Visit to a maker of battery salt and pepper mills. Their motor head is in production and they want the non-electric lower half: the grinding unit, which holds the spice and grinds it. It will also be sold as a spare. They need 100,000 a year at a works cost of no more than €4.

**Fit to the head** (fixed)
- Body 60 mm across at the shoulder. Above it, a neck 52.5 mm across and 6 mm high.
- Three bayonet lugs at the top of the neck, 120° apart, 3 mm high, reaching 55.5 mm across. Each has a click notch; one is longer. Their drawing gives the outlines.
- The head drives a 4.5 mm square on the centreline. Its end stands 6.5 mm above the shoulder, with at least 15 mm of it free.
- The head runs at about 60 rpm and stalls at 1.5 N m.

**What the user needs**
- At least 50 ml of spice below the shoulder, with the level visible, and peppercorns up to 5 mm.
- Fineness set by hand, from 0.2 mm or finer to at least 0.7 mm, in about one turn, with a stop at each end. It must stay put while grinding. Users will force it; allow 0.6 N m.
- No more than 76 mm from shoulder to table, and nothing that turns may touch the table.
- No more than 160 g empty.
- It comes apart for cleaning with small hand tools.

**Surroundings**
Dry spice, indoors, up to 40 °C. Salt sits in it for months. Everything the spice touches must meet the EU food-contact rules. The lower part should be opaque and match the dark painted steel of the head.

**Who makes it**
A plastics moulder with a small metal shop. They have no kiln, and assembly is by hand with bench presses of up to 3 kN.

**Design reasoning**

**What the brief comes down to**

Three things shape the unit. The finest grind needs a gap of 0.2 mm or less between a fixed and a turning part, so side play decides the bearings. A hard lump can stall the head: 1.5 N m on a lump 8 mm from the axis is a side force of 1500 / 8 = 190 N. I add 100 N of downward thrust from the grains, an assumption to be measured. And salt rules out plain steel wherever spice lies.

**Burrs without a kiln**

Alumina does not rust and stays sharp in salt. The maker can't fire it, and special burr tooling works against the €4 aim. I therefore buy a stock conical pair, a ring 29.5 mm across and 11.5 high and a cone 19.7 across and 10.7 high, and build the unit round it. Flutes on the cone draw the grains down; fine teeth finish them at a 45° outlet.

**Carrying the shaft from above**

The shaft could run in a hub below the cone. At 18.5 mm, the length I use, with 29 mm already taken by burrs, knob and foot and 31 mm for 50 ml of spice, the unit would stand 78.5 mm high, over the limit. A shorter hub would fit, but it and its arms would still stand in the path of the grounds.

So the hub stands inside the hopper, on a bridge across the burr opening, and the cone hangs below. The price is leverage: the cone's rim is 21.2 mm below a journal 17.7 mm long. Play of 0.015 mm in the bushes and 0.01 mm round them, per side, becomes 0.025 × (1 + 2 × 21.2 / 17.7) = 0.085 mm. The cone's fit on the square adds 0.05, making 0.135 mm. At the finest working setting the radial gap is 0.23 mm. With half the journal length the play would be 0.195 mm, which leaves only 0.035 mm for the scatter of the fits.

**A clear hopper that is also the frame**

Glass would show the level too, but the hopper's 46 cm³ would weigh 115 g and bring the unit to about 190 g. Acrylic weighs 55 g. It is one moulding with neck, lugs, bridge, hub and screw bosses. The room must let a straight core out through the 48.8 mm mouth, while the outside meets the head at 60 mm, so the wall is about 5.5 mm thick. That costs cooling time.

The floor lies 29 mm above the table and the shoulder 40 mm higher. Below the shoulder the room holds about 59 ml in its straight part and 8 ml in the funnel, less 6 ml for hub, bridge, shaft and spring: about 61 ml.

The bridge is 9.5 mm wide at the top and 8.5 mm deep, on legs 4.8 mm thick, because burrs left clamped load it for good. That depth costs cooling time and about 1 ml of spice room, and the first mouldings are to be checked for voids there. The bridge is blended R4 into the hub and R0.6 into the floor, since a lump on one side of the cone bends it there. The lugs need three slides in the mould. The hub is reamed through in one pass, so both bushes share one bore.

**Setting the gap**

Moving the ring would need a large thread that also resists the grinding torque. I move the cone instead. It slides on the shaft's square, and a knob below it runs on an M4 thread at the shaft's tip. Shaft, cone and knob turn together, so grinding does not turn the thread. The pitch of 0.7 mm at a 45° outlet changes the gap by 0.5 mm a turn.

A spring pushes the cone down onto a keyed cone bush and the knob. Its force is 10.6 to 12.5 N over the travel. The bush rubs on the knob at a mean radius of 6.5 mm: 10.6 × 0.2 × 6.5 = 14 N mm of friction, against 10.6 × 0.7 / 2π = 1.2 N mm by which the thread drives back. Click ribs are the alternative, but a 0.2 mm rib would lift the cone and change the gap by 0.14 mm.

The touching burrs end the fine side. A washer on the shaft's tail ends the coarse side. A nut there could work loose into the food, so the hollow tail is flared over the washer, with 2.5 kN at most, within the bench press.

**Shaft and bushes**

The shaft is stainless 304, cold formed from wire, with a ground journal of 5.45 mm. Its weakest section under torque is the 4 mm clip groove: 16 × 1500 / (π × 4³) = 119 MPa in shear, or 207 MPa equivalent, against a yield of 350 MPa for cold-drawn wire. The acetal bushes run dry. They are moulded with stock and turned, because a moulded slip fit would use up the side play.

**Holding the ring and closing the foot**

An acetal holder centres the ring on crush ribs, which take up the scatter of a fired part. Four crush pips press it up against the hopper's floor. The ring's torque passes through keys into the holder, and from notches in its flange into the hopper's two screw bosses. The screws only clamp.

The same two screws hold the ABS liner, which forms the outlet chute and the foot rim. Round it goes a deep-drawn stainless sleeve, 0.5 mm thick, painted to match the head. It is bonded to the hopper's skirt with an elastic adhesive, as acrylic and steel expand differently.

**Bought parts**

Burr ring and cone, a DIN 6799 clip for a 4 mm groove, an ISO 7089 M3 washer, a brass M4 × 6 insert and two 2.2 × 9.5 thread-cutting screws.

**Order of assembly**

The upper bush goes into the hub. The shaft, with its top washer and clip, drops through it. The hopper is turned over, and holder and ring are pressed in together until the punch lands on the bosses. Sleeve, liner and screws follow. Then come the lower bush, washer, spring, washer, cone and cone bush. The knob is screwed on, the stop washer added and the tail flared.

**Check against the brief**

- *Head fit:* met on size; 17.3 mm of the square is free above the clip. The click and the drive are to be tested in a real head.
- *Height:* met, 69 mm from shoulder to table. The shaft's tip stays 2.3 mm off the table, and the knob 3.8 mm at its lowest.
- *Volume and visible level:* met, about 61 ml in a clear hopper.
- *Peppercorns of 5 mm:* the passages are wide enough, as a flute at the cone's top leaves about 11.4 − 5.3 = 6 mm to the ring's ribs; steady feeding is to be tested.
- *Mass:* met, about 130 g (hopper 55, sleeve 25, burrs 20, shaft 11, the rest about 18).
- *Fineness:* the gap sets from 0.16 to 0.82 mm, so the coarse end is met. The fine end isn't shown yet. With 0.04 mm of bush play a side and every fit at its widest, the burrs would run clear only from 0.22 mm, a small miss. The bush fits are therefore 0.015 mm a side closer, which gives 0.22 − 0.015 × 3.4 × 0.71 = 0.18 mm. This costs closer turning, as the tightest bush must still run free at 40 °C; to be tested. It leaves only 0.02 mm for the run-out of the stock burrs, which is still to be measured. If it is more, the pair must be bought to a closer run-out or the cone fitted closer on its square.
- *One turn:* missed in part. One turn covers 0.16 to 0.66 mm, and the stops lie 1.67 turns apart: from touching burrs to 0.7 mm takes 0.7 / 0.5 = 1.4 turns, and the remainder leaves room for the scatter of the stack. The 0.2 to 0.7 mm asked takes 0.5 / 0.5 = one turn; will the buyer accept the rest?
- *Setting stays put:* met by the friction sum; to be tested in running.
- *Stall at 1.5 N m:* the clip groove holds a single stall by the sum above, 207 against 350 MPa; its notch under repeated stalls is still to be worked out. The 190 N also bends the shaft where it leaves the lower bush, about 18 mm above the lump: 190 × 18 / 11 = 310 MPa at the square's corners. That is close to the yield of 350 even before the torque and the step at the journal are counted, so the wire must be ordered with a higher yield and the shaft tested. With a bridge 4.5 mm deep on legs of 3.2 mm I estimate 50 MPa in the acrylic, against its 70. The legs gain least from the thicker form, and even they come down to 50 × 3.2 / 4.8 = 33 MPa. This depends on the blends; to be tested over many stalls.
- *Forced knob:* the coarse stop sees about 740 N, or 740 / 4.1 mm² = 180 MPa in the tail's wall. The fine stop sees about 330 N, which gives 330 × 24.4 / 8 / 114 = 9 MPa in the bridge. Each leg takes half the force and about a quarter of the bridge's moment: 165 / 53 + 250 / 42 = 9 MPa. The fine stop holds by this sum, far below acrylic's 70 MPa; to be tested. The coarse stop is open: the annealed tail yields from about 210 MPa, and the 740 N rests on assumed friction. That friction is to be measured, and the tail needs a thicker wall if the force comes out higher. The mill should not be stored with the burrs clamped. Some will be, and acrylic can crack under a lasting load and drop splinters into the food. A bridge 4.5 mm deep would see 31 MPa; at 8.5 mm the 9 MPa is only just below the 10 MPa or so that acrylic bears for good, and it leaves out the notches at the blends, warmth and the oils of pepper. The peak stress has to be worked out before release, and bridge and legs thickened if it is too high.
- *Cleaning:* the sizes allow it. With the clip off, the spindle drops out; with two screws out, liner, holder (48.4 mm) and ring leave through the sleeve's 49.4 mm opening. The pull that frees the holder from its press fit is unknown; if small tools can't manage it, the crush ribs must grip less. The liner's wall is close to the screws, so they need a plain bit of 4.5 mm or less. Cone and knob stay on the shaft, so a worn cone means a new spindle.
- *Salt and 40 °C:* alumina and plastics suit both. Stainless 304 can pit where salt draws damp; it and the brass insert are to be tested in damp salt, and 316 must replace the 304 if it pits. The pips' clamping force will creep down, perhaps by half; to be tested warm.
- *Food contact:* to be tested on the chosen grades, including the brass insert.
- *Matching look:* met by the painted steel sleeve; the shade is to be matched to a sample.
- *Cost:* not costed. Stock burrs, moulded parts and one pair of screws for holder and liner serve it. It has to be costed before tools are ordered.

design.py (build123d, millimetres) builds the pieces and their assembly, and ends with product, the parts list, where each made piece names the folder of its shop programs. Its other words: bodies: what moves as one, the first standing still; joins: how the copies of a body hold; joints: a tree, each at 0 in the pose drawn; holds_by: the pair that keeps a setting, or hand, or load; stops: copies that meet at the end of a range; followers: pushed along until they touch; springs: their two ends; order: each copy with the way it comes from, and how far; show: about six seconds of the product at work; set: formed after fitting; part_of: the larger machine; yearly: how many are made in a year; spec: the ratings, loads, sizes and flows of such a product; tolerances: datums, sizes and fits that matter, by piece.

FILE: design.py
"""Grinding unit of an electric salt and pepper mill: hopper, conical burr and fineness knob."""
from math import cos, radians, sin, tan

from build123d import *


DRAFT, PLAY = 1, 0.15  # degrees; room a side where pieces only slip together
CRUSH_RIBS, CRUSH_R, CRUSH_H = 8, 0.5, 2.2  # ribs that centre a piece without play
HOLDER_CRUSH = 0.08  # how far each rib is flattened
ON_BASE = (Align.CENTER, Align.CENTER, Align.MIN)

# Hopper; its heights count from the seat of the burr ring
SEAT_Z = 29
BODY_R, BODY_FOOT_R, STEP_H, SHOULDER_H, SHOULDER_FILLET = 30, 29.5, 7, 40, 0.5
NECK_R, NECK_H, MOUTH_R, RIM_FILLET = 26.25, 46, 24.4, 0.3
ROOM_R, FUNNEL_H, FEED_R, LIP_H, FLOOR_T = 24, 8, 13.3, 2, 3.4  # thickness of the floor
SKIRT_H, SKIRT_T, COLLAR_H, COLLAR_T = 6, 2.2, 3.5, 3
LUG_R, LUG_H, LUG_ANGLE = 27.75, 3, 22.5
LUG_RAMP, LUG_NOTCH = 9, 1.5  # degrees from the middle of the click notch
LUG_TAILS = (6, 11, 6)  # degrees
LUG_ANGLES = [LUG_ANGLE + k * 360 / len(LUG_TAILS) for k in range(len(LUG_TAILS))]
BRIDGE_ANGLE, BRIDGE_W, BRIDGE_H, BRIDGE_T, BRIDGE_DRAFT = 60, 9.5, 18, 8.5, 3  # deep enough to bear the 330 N of a forced knob for good
LEG_R, LEG_T, LEG_FILLET = 17.2, 4.8, 1.5
HUB_R, HUB_FOOT_R, HUB_H = 6.5, 7, 28
HUB_BLEND, LEG_BLEND = 4, 0.6  # where the bridge meets hub and floor, as a lump on one side of the cone bends it
HUB_SEATS = (11, 26.5)  # the faces on which the flanges of the two bushes lie
SCREWS, SCREW_R, BOSS_D, SCREW_HOLE = 2, 20, 5.4, 2.6
PILOT_D, PILOT_DEPTH = 1.9, 8.8  # wide, for thread-cutting screws in acrylic

# Bushes, washers and spring
FLANGE_D, FLANGE_T, BUSH_BORE, BUSH_CHAMFER = 10.3, 1.5, 5.48, 0.3
BUSH_FLAT, FLAT_H, GATE_ROOM = 4.4, 1.1, 2.2  # a flat in the hub keys each flange; it ends short of the washer and is open at the gate's scar
BUSH_D, BUSH_L, BUSH_PLAY, BUSH_FILLET = 8.6, 3, 0.02, 0.2  # turned to slip into the reamed hub
WASHER_D, WASHER_T = 10.3, 0.5
SPRING_D, SPRING_WIRE, SPRING_COILS, SPRING_FREE = 8.4, 0.8, 5, 18

# Shaft
SHAFT_TOP, SHAFT_FLATS, SHAFT_CHAMFER, SHAFT_ANGLE = 75.5, 4.5, 0.45, -15
SHAFT_D, JOURNAL_INSET = BUSH_BORE - 0.03, 0.4  # it is round inside the hub, and ends so far short of each washer
THREAD_D, PITCH, THREAD_L, BLANK_D, TAPER_L = 4, 0.7, 7.7, 3.55, 1.7  # M4
TAIL_D, HEAD_D, HEAD_H, HEAD_LIP = 3.1, 4.3, 1, (0.4, 0.2)  # the hollow, annealed tail is flared to a cone over the stop washer
TAIL_BORE, TAIL_DEPTH, DRILL_POINT = 2.1, 1.3, 118  # its wall gives way before the clip groove does
KEY_W, KEY_FILLET = 4.7, 0.9  # square hole of the washers and the cone bush
CLIP, CLIP_ANGLE, GROOVE_PLAY = (4, 9, 0.7), 135, 0.05  # DIN 6799: groove, outside, thickness
STOP_WASHER = (3.2, 7, 0.5)  # ISO 7089 M3: bore, outside, thickness

# Burrs: a stock pair in 95% alumina, ring 29.5 x 11.5 and cone 19.7 x 10.7
RING_R, RING_H, RING_RIBS, MOUTH_DEPTH = 14.75, 11.5, 6, 0.6
OUTLET_R, THROAT_R, RING_TEETH = 10.6, 9.2, 36  # the outlet opens at 45 degrees
NOTCHES, NOTCH_W, NOTCH_DEPTH, NOTCH_H, NOTCH_DRAFT = 4, 4, 1.5, 2.8, 5
CONE_H, CONE_TOP_R, FLUTE_R, CONE_FLUTES = 10.7, 7.2, 5.3, 5
CONE_R, RIM_H, WAIST_R, CONE_TEETH, CONE_BORE = 9.85, 1.8, 8.2, 30, 4.6
FLUTE_TWIST, TOOTH_TWIST = 6, 3  # degrees a mm; the cone's helix is left-handed and the ring's right-handed, so both drive the grains down

# Adjuster: stepless, kept by the friction of the cone bush, which the spring presses on the knob
SPACER_R, SPACER_H, BRAKE_R, BRAKE_H = 7.5, 3, 5.5, 0.4
KNOB_R, KNOB_TOP_R, KNOB_H, KNOB_WALL, KNOB_BOSS_R = 9.5, 9, 8.5, 2, 4.5
GRIPS, GRIP_R, GRIP_DEPTH = 10, 2.4, 0.5
INSERT_D, INSERT_L = 5, 6
FINE_STOP, FINEST, COARSE_STOP = 300, 180, -300  # degrees of the knob from the middle: the burrs touch, gap 0.16, gap 0.82

# Holder, liner and sleeve
WALL, HOLDER_R, CUP_R, CUP_MOUTH_R = 1.8, 24.2, RING_R + 0.25, 12  # the holder comes out through the bottom of the sleeve
SOCKET_R, KEY_PLAY, CLAMP_GAP = 16.7, 0.1, 0.2  # the holder stands clear of the hopper, so that only its pips press the ring up
PIPS, PIP_CIRCLE_R, PIP_R, PIP_TIP_R = 4, 14, 0.3, 0.1  # crush pips under the ring, which press it on the floor of the hopper
PIP_H, PIP_CRUSH = 0.9, 0.3  # as moulded, and how far the ring flattens them, with 50 N in all
STACK_BAND = 0.07  # plus or minus, on the depth of the holder's cup and the height of the bosses; with the ring's 0.1 some crush always remains
CHUTE_R, CHUTE_T, FOOT_BED = 24.3, 1.5, 1.1  # the sleeve stands on a bed behind the rim and backs it against knocks
FOOT_R, FOOT_H = 27.25, 1.5
SLEEVE_R, SLEEVE_T, SLEEVE_TAPER = 29, 0.5, 3.5
SLEEVE_BEND, SLEEVE_HOLE_R, GLUE_GAP, SEAM_GAP = 1, 24.7, 0.15, 0.5  # the seam takes up the scatter of the sleeve's height

# Levels in the product
LIFTS = [PITCH * angle / 360 for angle in (COARSE_STOP, FINE_STOP)]  # of the cone, from the middle setting
RING_Z = SEAT_Z - RING_H
CONE_Z = RING_Z + OUTLET_R - CONE_R - LIFTS[1] - RIM_H
SPACER_Z = CONE_Z - SPACER_H
KNOB_Z = SPACER_Z - KNOB_H
STOP_Z = KNOB_Z + LIFTS[0] - STOP_WASHER[2]
SHAFT_Z = STOP_Z - HEAD_H
HUB_ENDS = (SEAT_Z + HUB_SEATS[0] - FLANGE_T, SEAT_Z + HUB_SEATS[1] + FLANGE_T)  # where the washers run on the bushes
CLIP_Z = HUB_ENDS[1] + WASHER_T
SPRING_Z = CONE_Z + CONE_H + WASHER_T
SPRING_L = HUB_ENDS[0] - WASHER_T - SPRING_Z
DECK_Z = SEAT_Z - COLLAR_H - CLAMP_GAP - WALL
SLEEVE_H = SEAT_Z + STEP_H - SEAM_GAP - FOOT_BED

# Places on the shaft, from its tip
SHAFT_L, GROOVE_Z, GROOVE_W = SHAFT_TOP - SHAFT_Z, CLIP_Z - SHAFT_Z, CLIP[2] + GROOVE_PLAY
THREAD = (HEAD_H + STOP_WASHER[2], HEAD_H + STOP_WASHER[2] + THREAD_L)
JOURNAL = (HUB_ENDS[0] + JOURNAL_INSET - SHAFT_Z, HUB_ENDS[1] - JOURNAL_INSET - SHAFT_Z)


def lean(height, angle=DRAFT):
    """How far a drafted wall moves aside over its height."""
    return height * tan(radians(angle))


def polar(radius, angle):
    return radius * cos(radians(angle)), radius * sin(radians(angle))


def corners(sketch, *points):
    """The corners of a sketch that lie nearest to the points."""
    return [sketch.vertices().sort_by_distance((*point, 0))[0] for point in points]


def toothed(count, rows, twist, arched=False):
    """A body with helical saw teeth that face clockwise, through rows of (height, tip radius, root radius)."""
    step = 360 / count
    with BuildPart() as body:
        for height, tip, root in rows:
            with BuildSketch(Plane.XY.offset(height).rotated((0, 0, twist * height))):
                with BuildLine():
                    for k in range(count):
                        crest, heel = polar(tip, k * step), polar(root, (k + 1) * step)
                        Line(polar(root, k * step), crest)
                        if arched:
                            ThreePointArc(crest, polar((tip + root) / 2, (k + 0.5) * step), heel)
                        else:
                            Line(crest, heel)
                make_face()
        loft(ruled=not arched)
    return body.part


def crush_ribs(reach, side, lead, foot=0):
    """Ribs on z = 0 that reach outward (side 1) or inward (side -1) to that radius, with a lead-in on top; they run down to foot."""
    with BuildPart() as ribs:
        with PolarLocations(reach - side * CRUSH_R, CRUSH_RIBS, 180 / CRUSH_RIBS):
            with Locations((0, 0, foot)):
                Cylinder(CRUSH_R, CRUSH_H - foot, align=ON_BASE)
            with Locations((0, 0, CRUSH_H)):
                Cone(CRUSH_R, CRUSH_R / 4, lead, align=ON_BASE)
    return ribs.part


def make_hopper():
    """The index triangle and the lock symbols are pad-printed on the smooth wall, and are left off."""
    skirt_r = SLEEVE_R - SLEEVE_T - GLUE_GAP
    skirt_foot_r, skirt_z = skirt_r - lean(SKIRT_H, SLEEVE_TAPER), STEP_H - SKIRT_H
    collar_r, under, boss_z = SOCKET_R + COLLAR_T, BRIDGE_H - BRIDGE_T, DECK_Z - SEAT_Z
    floor_under = lambda r: (r, LIP_H - FLOOR_T + (r - FEED_R) * (FUNNEL_H - LIP_H) / (ROOM_R - FEED_R))
    with BuildPart() as hopper:
        # Body, neck, skirt for the sleeve and collar for the burr holder
        with BuildSketch(Plane.XZ) as body:
            Polygon((0, 0), (SOCKET_R, 0), (SOCKET_R, 1 - COLLAR_H), (SOCKET_R + 0.3, -COLLAR_H), (collar_r, -COLLAR_H), floor_under(collar_r + 0.1),
                    floor_under(skirt_foot_r - SKIRT_T - 0.1), (skirt_foot_r - SKIRT_T, skirt_z), (skirt_foot_r, skirt_z), (skirt_r, STEP_H),
                    (BODY_FOOT_R, STEP_H), (BODY_R, SHOULDER_H - 0.1), (NECK_R + 0.1, SHOULDER_H), (NECK_R, NECK_H), (0, NECK_H), align=None)
            fillet(corners(body, (BODY_R, SHOULDER_H), floor_under(collar_r), floor_under(skirt_foot_r - SKIRT_T)), SHOULDER_FILLET)
            fillet(corners(body, (NECK_R, SHOULDER_H)), RIM_FILLET)
        revolve(axis=Axis.Z)
        # Screw bosses, which pass through the notches of the holder, take its torque and seat the liner
        with Locations((0, 0, boss_z)), PolarLocations(SCREW_R, SCREWS):
            height = FUNNEL_H - FLOOR_T - boss_z
            Cone(BOSS_D / 2, BOSS_D / 2 + lean(height), height, align=ON_BASE)
            Cylinder(PILOT_D / 2, PILOT_DEPTH, align=ON_BASE, mode=Mode.SUBTRACT)
            Cone(SCREW_HOLE / 2, PILOT_D / 2, 0.8, align=ON_BASE, mode=Mode.SUBTRACT)
        # Room for the spice, with its funnel floor
        with BuildSketch(Plane.XZ) as room:
            Polygon((0, 0), (FEED_R, 0), (FEED_R + 0.1, LIP_H), (ROOM_R, FUNNEL_H), (MOUTH_R, NECK_H), (0, NECK_H), align=None)
            fillet(corners(room, (ROOM_R, FUNNEL_H)), 1)
        revolve(axis=Axis.Z, mode=Mode.SUBTRACT)
        fillet(hopper.edges().group_by(Axis.Z)[-1].sort_by(SortBy.RADIUS)[0], RIM_FILLET)
        # Bridge: a strip out of an upturned cup
        with BuildPart():
            with BuildSketch(Plane.XZ) as arch:
                Polygon((LEG_R - LEG_T, 0), (LEG_R - 0.8, 0), (LEG_R, LIP_H), (LEG_R - lean(BRIDGE_H), BRIDGE_H), (0, BRIDGE_H), (0, under),
                        (LEG_R - LEG_T - lean(under), under), align=None)
                fillet(corners(arch, (LEG_R, BRIDGE_H), (LEG_R - LEG_T, under)), LEG_FILLET)
            revolve(axis=Axis.Z)
            with BuildSketch(Plane.YZ.rotated((0, 0, BRIDGE_ANGLE))):
                Trapezoid(BRIDGE_W + 2 * lean(BRIDGE_H, BRIDGE_DRAFT), BRIDGE_H, 90 - BRIDGE_DRAFT, align=(Align.CENTER, Align.MIN))
            extrude(amount=ROOM_R, both=True, mode=Mode.INTERSECT)
        fillet(hopper.edges(Select.NEW), LEG_BLEND)
        # Hub, with one bore for both bushes and a recess for each flange
        with Locations((0, 0, under)):
            Cone(HUB_FOOT_R, HUB_R, HUB_H - under, align=ON_BASE)
        fillet(hopper.edges(Select.NEW).filter_by_position(Axis.Z, under + 1, BRIDGE_H), HUB_BLEND)
        fillet(hopper.edges().filter_by_position(Axis.Z, HUB_H, HUB_H), 0.5)
        low, high = HUB_SEATS
        recess_r, seat_r = WASHER_D / 2 + 2 * PLAY, BUSH_D / 2
        with BuildSketch(Plane.XZ) as bore:
            Polygon((0, under), (recess_r + lean(low - under), under), (recess_r, low), (seat_r, low),
                    (seat_r, high), (recess_r, high), (recess_r + lean(HUB_H - high), HUB_H), (0, HUB_H), align=None)
            chamfer(corners(bore, (seat_r, low), (seat_r, high)), BUSH_FILLET)
        revolve(axis=Axis.Z, mode=Mode.SUBTRACT)
        # Flats that keep the bushes from turning
        with BuildSketch(Plane.XY.offset(low - FLAT_H), Plane.XY.offset(high)):
            Circle(recess_r + PLAY)
            Rectangle(2 * HUB_R, GATE_ROOM, mode=Mode.SUBTRACT)
            split(bisect_by=Plane.YZ.offset(BUSH_FLAT + PLAY))
        extrude(amount=FLAT_H)
        # Bayonet lugs: ramp, click notch, tail
        with BuildSketch(Plane.XY.offset(NECK_H)):
            inner, outer = NECK_R - 0.3, LUG_R + 0.2
            for angle, tail in zip(LUG_ANGLES, LUG_TAILS):
                ramp = [(inner, -LUG_RAMP), (outer, 3 - LUG_RAMP), (outer, -LUG_NOTCH), (inner, -LUG_NOTCH / 2)]
                block = [(inner, LUG_NOTCH / 2), (outer, LUG_NOTCH), (outer, tail - 0.3), (inner, tail + 0.3)]
                for outline in (ramp, block):
                    Polygon([polar(r, angle + a) for r, a in outline], align=None)
            Circle(LUG_R, mode=Mode.INTERSECT)
        extrude(amount=-LUG_H)
    return hopper.part


def make_bush():
    """z = 0 is the face of the flange that lies on the hub"""
    body_r = (BUSH_D - BUSH_PLAY) / 2
    with BuildPart() as bush:
        with Locations((0, 0, -FLANGE_T)):
            Cylinder(FLANGE_D / 2, FLANGE_T, align=ON_BASE)
        Cylinder(body_r, BUSH_L, align=ON_BASE)
        fillet(bush.edges().filter_by_position(Axis.Z, 0, 0).sort_by(SortBy.RADIUS)[0], BUSH_FILLET)
        chamfer(bush.edges().sort_by(Axis.Z)[-1], BUSH_CHAMFER)
        split(bisect_by=Plane.YZ.offset(BUSH_FLAT), keep=Keep.BOTTOM)
        Hole(BUSH_BORE / 2)
        chamfer(bush.edges().filter_by(GeomType.CIRCLE).filter_by(lambda edge: abs(edge.radius - BUSH_BORE / 2) < 0.01), BUSH_CHAMFER)
    return bush.part


def make_shaft():
    start, end = THREAD
    shoulder = end + PITCH
    with BuildPart() as shaft:
        with BuildSketch(Plane.XZ) as side:
            Polygon((0, TAIL_DEPTH + lean(TAIL_BORE / 2, 90 - DRILL_POINT / 2)), (TAIL_BORE / 2, TAIL_DEPTH), (TAIL_BORE / 2, HEAD_H - 0.1),
                    (HEAD_D / 2 - HEAD_LIP[0], 0), (HEAD_D / 2, HEAD_LIP[1]), (STOP_WASHER[0] / 2, HEAD_H),
                    (TAIL_D / 2, HEAD_H), (TAIL_D / 2, start), (THREAD_D / 2, start), (THREAD_D / 2, end),
                    (BLANK_D / 2, end), (BLANK_D / 2, shoulder), (SHAFT_D / 2, shoulder + TAPER_L), (SHAFT_D / 2, SHAFT_L), (0, SHAFT_L), align=None)
            chamfer(corners(side, (SHAFT_D / 2, SHAFT_L)), SHAFT_CHAMFER)
            fillet(corners(side, (HEAD_D / 2 - HEAD_LIP[0], 0), (HEAD_D / 2, HEAD_LIP[1])), 0.1)
            with Locations((CLIP[0] / 2, GROOVE_Z)):
                Rectangle(SHAFT_D, GROOVE_W, align=Align.MIN, mode=Mode.SUBTRACT)
        revolve(axis=Axis.Z)
        # Squares below and above the journal
        for low, high in ((shoulder, JOURNAL[0]), (JOURNAL[1], SHAFT_L)):
            with BuildSketch(Plane.XY.offset(low)):
                Circle(SHAFT_D)
                Rectangle(SHAFT_FLATS, SHAFT_FLATS, mode=Mode.SUBTRACT)
            extrude(amount=high - low, mode=Mode.SUBTRACT)
    return shaft.part


def make_washer():
    with BuildPart() as washer:
        with BuildSketch():
            Circle(WASHER_D / 2)
            RectangleRounded(KEY_W, KEY_W, KEY_FILLET, mode=Mode.SUBTRACT)
        extrude(amount=WASHER_T)
    return washer.part


def make_spring():
    with BuildPart() as spring:
        Cylinder(SPRING_D / 2, SPRING_L, align=ON_BASE)
        Hole(SPRING_D / 2 - SPRING_WIRE)
    return spring.part


def make_ring():
    throat, mouth = OUTLET_R - THROAT_R, RING_H - MOUTH_DEPTH
    with BuildPart() as ring:
        Cylinder(RING_R, RING_H, align=ON_BASE)
        chamfer(ring.edges().filter_by(GeomType.CIRCLE), 0.2)
        # Fine teeth, which grow shallow toward the outlet: height, radius of the crests, depth
        teeth = [(0, OUTLET_R, 0.15), (throat / 2, OUTLET_R - throat / 2, 0.3), (throat, THROAT_R, 0.5), (2.6, 9.3, 0.6), (3.8, 9.4, 0.6), (5, 9.1, 0.2)]
        add(toothed(RING_TEETH, [(z, r + depth, r) for z, r, depth in teeth], TOOTH_TWIST), mode=Mode.SUBTRACT)
        # Funnel with coarse ribs that crack the grains
        funnel = [(throat, 9, 8.8), (4.5, 10.7, 9.6), (7.5, 11.7, 10.3), (mouth, FEED_R - 0.15, FEED_R - 0.6)]
        add(toothed(RING_RIBS, funnel, TOOTH_TWIST, arched=True), rotation=(0, 0, 180 / RING_TEETH), mode=Mode.SUBTRACT)
        with Locations((0, 0, mouth)):
            Cone(FEED_R - 0.05, FEED_R + 0.05, MOUTH_DEPTH, align=ON_BASE, mode=Mode.SUBTRACT)
        # Notches for the keys of the holder
        with BuildSketch():
            with PolarLocations(RING_R, NOTCHES):
                Rectangle(2 * NOTCH_DEPTH, NOTCH_W)
        extrude(amount=NOTCH_H, taper=NOTCH_DRAFT, mode=Mode.SUBTRACT)
    return ring.part


def make_cone():
    with BuildPart() as cone:
        # Rim that meters the grounds, and fine teeth: height, radius of the crests, depth
        Cylinder(CONE_R, RIM_H, align=ON_BASE)
        teeth = [(RIM_H, CONE_R - 0.1, 0.15), (2.5, 9, 0.4), (3.2, WAIST_R, 0.5), (4.4, 7.7, 0.6), (5.6, 6.1, 0.4)]
        add(toothed(CONE_TEETH, [(z, r, r - depth) for z, r, depth in teeth], -TOOTH_TWIST))
        # Wide flutes that screw the grains in
        flutes = [(RIM_H, WAIST_R, 7.6), (4.8, 8, 6.5), (7.8, 7.6, 5.6), (CONE_H, CONE_TOP_R, FLUTE_R)]
        add(toothed(CONE_FLUTES, flutes, -FLUTE_TWIST, arched=True))
        with BuildSketch():
            RectangleRounded(CONE_BORE, CONE_BORE, 0.6)
        extrude(amount=CONE_H, mode=Mode.SUBTRACT)
    return cone.part


def make_spacer():
    """Cone bush; the ring on its underside brakes the knob"""
    with BuildPart() as spacer:
        Cone(SPACER_R - lean(SPACER_H), SPACER_R, SPACER_H, align=ON_BASE)
        Cone(BRAKE_R, BRAKE_R - BRAKE_H, BRAKE_H, align=ON_BASE, mode=Mode.SUBTRACT)
        with BuildSketch():
            RectangleRounded(KEY_W, KEY_W, KEY_FILLET)
        extrude(amount=SPACER_H, mode=Mode.SUBTRACT)
    return spacer.part


def make_knob():
    """Fineness knob, moulded round its insert"""
    roof, inner_r, hole_r = KNOB_H - KNOB_WALL, KNOB_R - KNOB_WALL, THREAD_D / 2 + PLAY
    with BuildPart() as knob:
        with BuildSketch(Plane.XZ) as side:
            Polygon((INSERT_D / 2, 0), (KNOB_BOSS_R, 0), (KNOB_BOSS_R + lean(roof), roof), (KNOB_TOP_R - KNOB_WALL, roof), (inner_r, 0), (KNOB_R, 0),
                    (KNOB_TOP_R, KNOB_H), (SHAFT_D / 2 + 0.3, KNOB_H), (hole_r, INSERT_L + 1), (hole_r, INSERT_L), (INSERT_D / 2, INSERT_L), align=None)
            fillet(corners(side, (KNOB_TOP_R, KNOB_H), (KNOB_BOSS_R, roof), (KNOB_TOP_R - KNOB_WALL, roof)), 0.8)
        revolve(axis=Axis.Z)
        # Finger flutes
        with PolarLocations(KNOB_R + GRIP_R - GRIP_DEPTH, GRIPS, 180 / GRIPS):
            Cone(GRIP_R, GRIP_R + lean(KNOB_H, 4), KNOB_H, align=ON_BASE, mode=Mode.SUBTRACT)
    return knob.part

def make_holder():
    """Cup that centres and keys the burr ring and holds it against the floor of the hopper; z = 0 under the ring"""
    deck, top, outer_r, floor = DECK_Z - RING_Z, RING_H - 2 * CLAMP_GAP, SOCKET_R - KEY_PLAY, PIP_CRUSH - PIP_H
    with BuildPart() as holder:
        with BuildSketch(Plane.XZ) as side:
            Polygon((CUP_MOUTH_R, floor), (CUP_MOUTH_R, floor - WALL), (outer_r - 0.1, floor - WALL), (outer_r, deck), (HOLDER_R - 0.05, deck), (HOLDER_R, deck + WALL),
                    (outer_r, deck + WALL), (outer_r - 0.05, top), (CUP_R + lean(top), top), (CUP_R + lean(floor), floor), align=None)
            fillet(corners(side, (outer_r, floor - WALL)), 1.2)
            fillet(corners(side, (outer_r, deck), (outer_r, top)), 0.3)
        revolve(axis=Axis.Z)
        # Crush ribs, on the ring and in the collar of the hopper
        add(crush_ribs(RING_R - HOLDER_CRUSH, -1, 2, floor))
        with Locations((0, 0, deck + WALL)):
            add(crush_ribs(SOCKET_R + HOLDER_CRUSH, 1, 0.8))
        # Crush pips, as moulded
        with Locations((0, 0, floor)), PolarLocations(PIP_CIRCLE_R, PIPS, 180 / PIPS):
            Cone(PIP_R, PIP_TIP_R, PIP_H, align=ON_BASE)
        # Keys for the ring, and notches for the bosses of the hopper
        with BuildSketch(Plane.XY.offset(floor)):
            with PolarLocations(RING_R + KEY_PLAY, NOTCHES):
                Rectangle(2 * (NOTCH_DEPTH - PLAY), NOTCH_W - 2 * PLAY)
        extrude(amount=NOTCH_H - 2 * PLAY - floor, taper=NOTCH_DRAFT)
        with BuildSketch(Plane.XY.offset(deck)):
            with PolarLocations(HOLDER_R, SCREWS):
                SlotCenterToCenter(2 * (HOLDER_R - SCREW_R + KEY_PLAY), BOSS_D + 2 * KEY_PLAY)
        extrude(amount=WALL, mode=Mode.SUBTRACT)
    return holder.part


def make_liner():
    """Foot rim."""
    top_r, deck_r = CHUTE_R - lean(DECK_Z, 0.6), SOCKET_R + 2 * PLAY
    with BuildPart() as liner:
        with BuildSketch(Plane.XZ) as side:
            Polygon((CHUTE_R - CHUTE_T, 0), (FOOT_R, 0), (FOOT_R - lean(FOOT_H), FOOT_H), (FOOT_R - 0.6, FOOT_H), (FOOT_R - 1.3, FOOT_BED), (CHUTE_R, FOOT_BED),
                    (top_r, DECK_Z), (deck_r, DECK_Z), (deck_r, DECK_Z - CHUTE_T), (top_r - CHUTE_T, DECK_Z - CHUTE_T), align=None)
            fillet(corners(side, (top_r, DECK_Z), (CHUTE_R - CHUTE_T, 0)), 1)
            fillet(corners(side, (deck_r, DECK_Z)), 0.6)
            fillet(corners(side, (FOOT_R, FOOT_H), (CHUTE_R, FOOT_BED), (top_r - CHUTE_T, DECK_Z - CHUTE_T)), 0.3)
        revolve(axis=Axis.Z)
        with Locations((0, 0, DECK_Z)), PolarLocations(SCREW_R, SCREWS):
            Hole(SCREW_HOLE / 2, CHUTE_T)
    return liner.part


def make_sleeve():
    """A drawn cup."""
    outer = lambda z: (SLEEVE_R - lean(SLEEVE_H - z, SLEEVE_TAPER), z)
    inner = lambda z: (outer(z)[0] - SLEEVE_T, z)
    with BuildPart() as sleeve:
        with BuildSketch(Plane.XZ) as side:
            Polygon((SLEEVE_HOLE_R, 0), outer(0), outer(SLEEVE_H), inner(SLEEVE_H), inner(SLEEVE_T), (SLEEVE_HOLE_R, SLEEVE_T), align=None)
            fillet(corners(side, inner(SLEEVE_T)), SLEEVE_BEND)
            fillet(corners(side, outer(0)), SLEEVE_BEND + SLEEVE_T)
        revolve(axis=Axis.Z)
    return sleeve.part


def make_clip(groove, outside, thickness):
    """DIN 6799, open toward +x."""
    with BuildPart() as clip:
        with BuildSketch():
            Circle(outside / 2)
            Circle(groove / 2, mode=Mode.SUBTRACT)
            for side in (1, -1):
                Polygon((0, 0), (0.28 * groove, 0.42 * groove * side), (outside / 2, 0.75 * groove * side), (outside / 2, 0), align=None, mode=Mode.SUBTRACT)
                with Locations(polar(groove / 2, 120 * side)):
                    SlotOverall(0.7 * groove, 0.4 * groove, rotation=90 + 120 * side, mode=Mode.SUBTRACT)
        extrude(amount=thickness)
    return clip.part


def make_stop_washer(bore, outside, thickness):
    with BuildPart() as washer:
        Cylinder(outside / 2, thickness, align=ON_BASE)
        Hole(bore / 2)
    return washer.part


def make_screw():
    """Pan-head thread-cutting screw 2.2 x 9.5 with a cross recess."""
    with BuildPart() as screw:
        with BuildSketch(Plane.XZ):
            Polygon((0, -9.5), (0.2, -9.5), (1.1, -7.75), (1.1, 0), (2.1, 0), (2.1, 1.05), (1.4, 1.8), (0, 1.8), align=None)
        revolve(axis=Axis.Z)
        with BuildSketch(Plane.XY.offset(1.8)):
            Rectangle(2, 0.5)
            Rectangle(0.5, 2)
        extrude(amount=-1, mode=Mode.SUBTRACT)
    return screw.part


def make_insert():
    """Brass insert M4 x 6; the knurl that holds it in the knob is left off"""
    with BuildPart() as insert:
        Cylinder(INSERT_D / 2, INSERT_L, align=(Align.CENTER, Align.CENTER, Align.MAX))
        Hole(THREAD_D / 2)
    return insert.part


if __name__ == "__main__":
    bush, washer, screw = make_bush(), make_washer(), make_screw()
    keyed = Rot(0, 0, SHAFT_ANGLE)
    assembly = Compound(children=[
        Pos(0, 0, SEAT_Z) * make_hopper(),  # Hopper-1
        Pos(0, 0, SEAT_Z + HUB_SEATS[1]) * Rot(180, 0, 0) * bush,  # Hub bush-1
        Pos(0, 0, SEAT_Z + HUB_SEATS[0]) * bush,  # Hub bush-2
        Pos(0, 0, SHAFT_Z) * keyed * make_shaft(),  # Shaft-1
        Pos(0, 0, CLIP_Z) * Rot(0, 0, CLIP_ANGLE) * make_clip(*CLIP),  # Shaft clip-1
        Pos(0, 0, SPRING_Z + SPRING_L) * keyed * washer,  # Seat washer-1
        Pos(0, 0, SPRING_Z) * make_spring(),  # Spring-1
        Pos(0, 0, SPRING_Z - WASHER_T) * keyed * washer,  # Seat washer-2
        Pos(0, 0, HUB_ENDS[1]) * keyed * washer,  # Seat washer-3
        Pos(0, 0, RING_Z) * make_ring(),  # Burr ring-1
        Pos(0, 0, CONE_Z) * keyed * make_cone(),  # Burr cone-1
        Pos(0, 0, SPACER_Z) * keyed * make_spacer(),  # Cone bush-1
        Pos(0, 0, KNOB_Z) * keyed * make_knob(),  # Knob-1
        Pos(0, 0, KNOB_Z + INSERT_L) * make_insert(),  # Knob insert-1
        Pos(0, 0, STOP_Z) * make_stop_washer(*STOP_WASHER),  # Stop washer-1
        Pos(0, 0, RING_Z) * make_holder(),  # Burr holder-1
        Pos(0, 0, FOOT_BED) * make_sleeve(),  # Sleeve-1
        Pos(0, 0, 0) * make_liner(),  # Liner-1
        *[place * Pos(0, 0, DECK_Z - CHUTE_T) * Rot(180, 0, 0) * screw for place in PolarLocations(SCREW_R, SCREWS)],  # Screw
    ])

UP, DOWN = [0, 0, 1], [0, 0, -1]
product = {
    "name": "Grinding unit of an electric salt and pepper mill",
    "part_of": "electric salt and pepper mill",
    "yearly": 100000,
    "pieces": {
        "Hopper": {"folder": "hopper", "material": "acrylic", "finish": "clear"},
        "Hub bush": {"folder": "hub_bush", "material": "acetal (POM)", "finish": "light grey plastic"},
        # From cold-drawn wire that yields at 350 MPa or more, as the clip groove sees 207 at a stall
        "Shaft": {"folder": "shaft", "material": "stainless steel 304", "finish": "stainless steel", "set": True,
                  "threads": [{"male": True, "d": THREAD_D, "pitch": PITCH, "from": [0, 0, THREAD[0]], "to": [0, 0, THREAD[1]]}]},
        "Seat washer": {"folder": "seat_washer", "material": "stainless steel 304", "finish": "stainless steel"},
        "Spring": {"folder": "spring", "material": "stainless steel 304", "finish": "stainless steel"},
        "Cone bush": {"folder": "cone_bush", "material": "acetal (POM)", "finish": "black plastic"},
        "Knob": {"folder": "knob", "material": "acetal (POM)", "finish": "grey plastic"},
        "Burr holder": {"folder": "burr_holder", "material": "acetal (POM)", "finish": "#85858c plastic"},
        "Sleeve": {"folder": "sleeve", "material": "stainless steel 304", "finish": "#4a474d paint"},
        "Liner": {"folder": "liner", "material": "ABS", "finish": "black plastic"},
        "Shaft clip": {"bought": "DIN6799 4", "finish": "stainless steel"},
        "Burr ring": {"bought": "ceramic burr ring 29.5 x 11.5", "material": "alumina ceramic", "finish": "white ceramic", "grams": 13},
        "Burr cone": {"bought": "ceramic burr cone 19.7 x 10.7", "material": "alumina ceramic", "finish": "white ceramic", "grams": 7},
        "Stop washer": {"bought": "ISO7089 M3", "finish": "stainless steel"},
        "Knob insert": {"bought": "INSERT M4x6"},
        "Screw": {"bought": "TAPPING 2.2x9.5", "finish": "stainless steel"},
    },
    "bodies": {
        "frame": ["Hopper-1"],
        "shaft": ["Shaft-1", "Shaft clip-1", "Stop washer-1", "Seat washer-1", "Seat washer-3", "Spring-1"],
        "cone": ["Burr cone-1", "Seat washer-2", "Cone bush-1"],
        "knob": ["Knob-1", "Knob insert-1"],
    },
    "joins": [
        ["Sleeve-1", "Hopper-1", "glue"],  # an elastic adhesive, as acrylic and steel grow apart
        ["Burr ring-1", "Burr holder-1", "press"], ["Burr holder-1", "Hopper-1", "press"],
        ["Shaft clip-1", "Shaft-1", "snap"], ["Shaft-1", "Stop washer-1", "stake"], ["Knob-1", "Knob insert-1", "overmould"],
    ],
    "joints": [
        {"name": "grind", "type": "hinge", "on": "frame", "moves": "shaft", "at": [0, 0, CLIP_Z], "axis": DOWN},  # turned clockwise by the motor head
        {"name": "fineness", "type": "screw", "on": "shaft", "moves": "knob", "at": [0, 0, KNOB_Z], "axis": UP, "pitch": PITCH,
         "range": [COARSE_STOP, FINE_STOP], "holds_by": ["Cone bush-1", "Knob-1"]},
        {"name": "lift", "type": "slide", "on": "shaft", "moves": "cone", "at": [0, 0, CONE_Z], "axis": UP, "range": LIFTS},
    ],
    "followers": [{"joint": "lift", "between": ["Cone bush-1", "Knob-1"], "toward": -1}],
    "stops": [
        {"joint": "fineness", "at": COARSE_STOP, "between": ["Knob insert-1", "Stop washer-1"]},
        {"joint": "lift", "at": LIFTS[1], "between": ["Burr cone-1", "Burr ring-1"]},  # this also ends the knob's turn at FINE_STOP
    ],
    "springs": [{"copy": "Spring-1", "from": ["cone", [0, 0, SPRING_Z]], "to": ["shaft", [0, 0, SPRING_Z + SPRING_L]]}],
    "order": [
        {"put": ["Hopper-1"]},
        {"put": ["Hub bush-1"], "from": UP, "travel": 30},
        {"group": "spindle", "steps": [{"put": ["Shaft-1"]}, {"put": ["Seat washer-3"], "from": UP, "travel": 20},
                                       {"put": ["Shaft clip-1"], "from": [*polar(1, CLIP_ANGLE + 180), 0], "travel": 10}]},
        {"put": ["@spindle"], "from": UP, "travel": 80},
        {"group": "outer burr", "steps": [{"put": ["Burr holder-1"]}, {"put": ["Burr ring-1"], "from": UP, "travel": 15}]},
        {"put": ["@outer burr"], "from": DOWN, "travel": 35},  # pressed in by its flange until the punch lands on the bosses, which flattens the pips
        {"put": ["Sleeve-1"], "from": DOWN, "travel": 40},
        {"put": ["Liner-1"], "from": DOWN, "travel": 30},
        {"put": ["Screw-1", "Screw-2"], "from": DOWN, "travel": 35},
        {"put": ["Hub bush-2"], "from": DOWN, "travel": 45},
        {"put": ["Seat washer-1"], "from": DOWN, "travel": 45},
        {"put": ["Spring-1"], "from": DOWN, "travel": 45},
        {"put": ["Seat washer-2"], "from": DOWN, "travel": 30},
        {"put": ["Burr cone-1"], "from": DOWN, "travel": 30},
        {"put": ["Cone bush-1"], "from": DOWN, "travel": 20},
        {"group": "adjuster", "steps": [{"put": ["Knob insert-1"]}, {"put": ["Knob-1"], "from": UP, "travel": 12}]},  # the knob is moulded round its insert
        {"put": ["@adjuster"], "from": DOWN, "travel": 15},  # screwed on while the cone is held against the spring
        {"put": ["Stop washer-1"], "from": DOWN, "travel": 10},  # a 90 degree punch flares the tail with 2.5 kN at most, while the drive end stands on an anvil
    ],
    "tolerances": {
        "Hopper": {"datums": [[0, PIP_CIRCLE_R, 0]], "features": [{"at": [SCREW_R, BOSS_D / 3, DECK_Z - SEAT_Z], "place": STACK_BAND}]},
        "Burr holder": {"datums": [[0, SCREW_R, DECK_Z - RING_Z]], "features": [{"at": [*polar(PIP_CIRCLE_R, 30), PIP_CRUSH - PIP_H], "place": STACK_BAND}]},
    },
    "spec": {
        "size": [2 * BODY_R, 2 * BODY_R, SHAFT_TOP],
        "loads": [{"joint": "grind", "newton_metres": 1.5},  # the motor head at a stall
                  {"joint": "fineness", "newton_metres": 0.6},  # fingers forcing the knob against a stop
                  {"on": "Hub bush-1", "newtons": 100, "way": DOWN}],  # the thrust of grinding
        "work": [{"drive": "fineness", "by": "finger", "out": "lift", "travel": LIFTS[1] - LIFTS[0], "newtons": 10}],
    },
    "show": [
        {"move": {"fineness": COARSE_STOP}, "seconds": 0.8},
        {"move": {"grind": 720}, "seconds": 2, "steady": True},
        {"move": {"fineness": FINEST}, "seconds": 1.2},
        {"move": {"grind": 1440}, "seconds": 2, "steady": True},
    ],
}
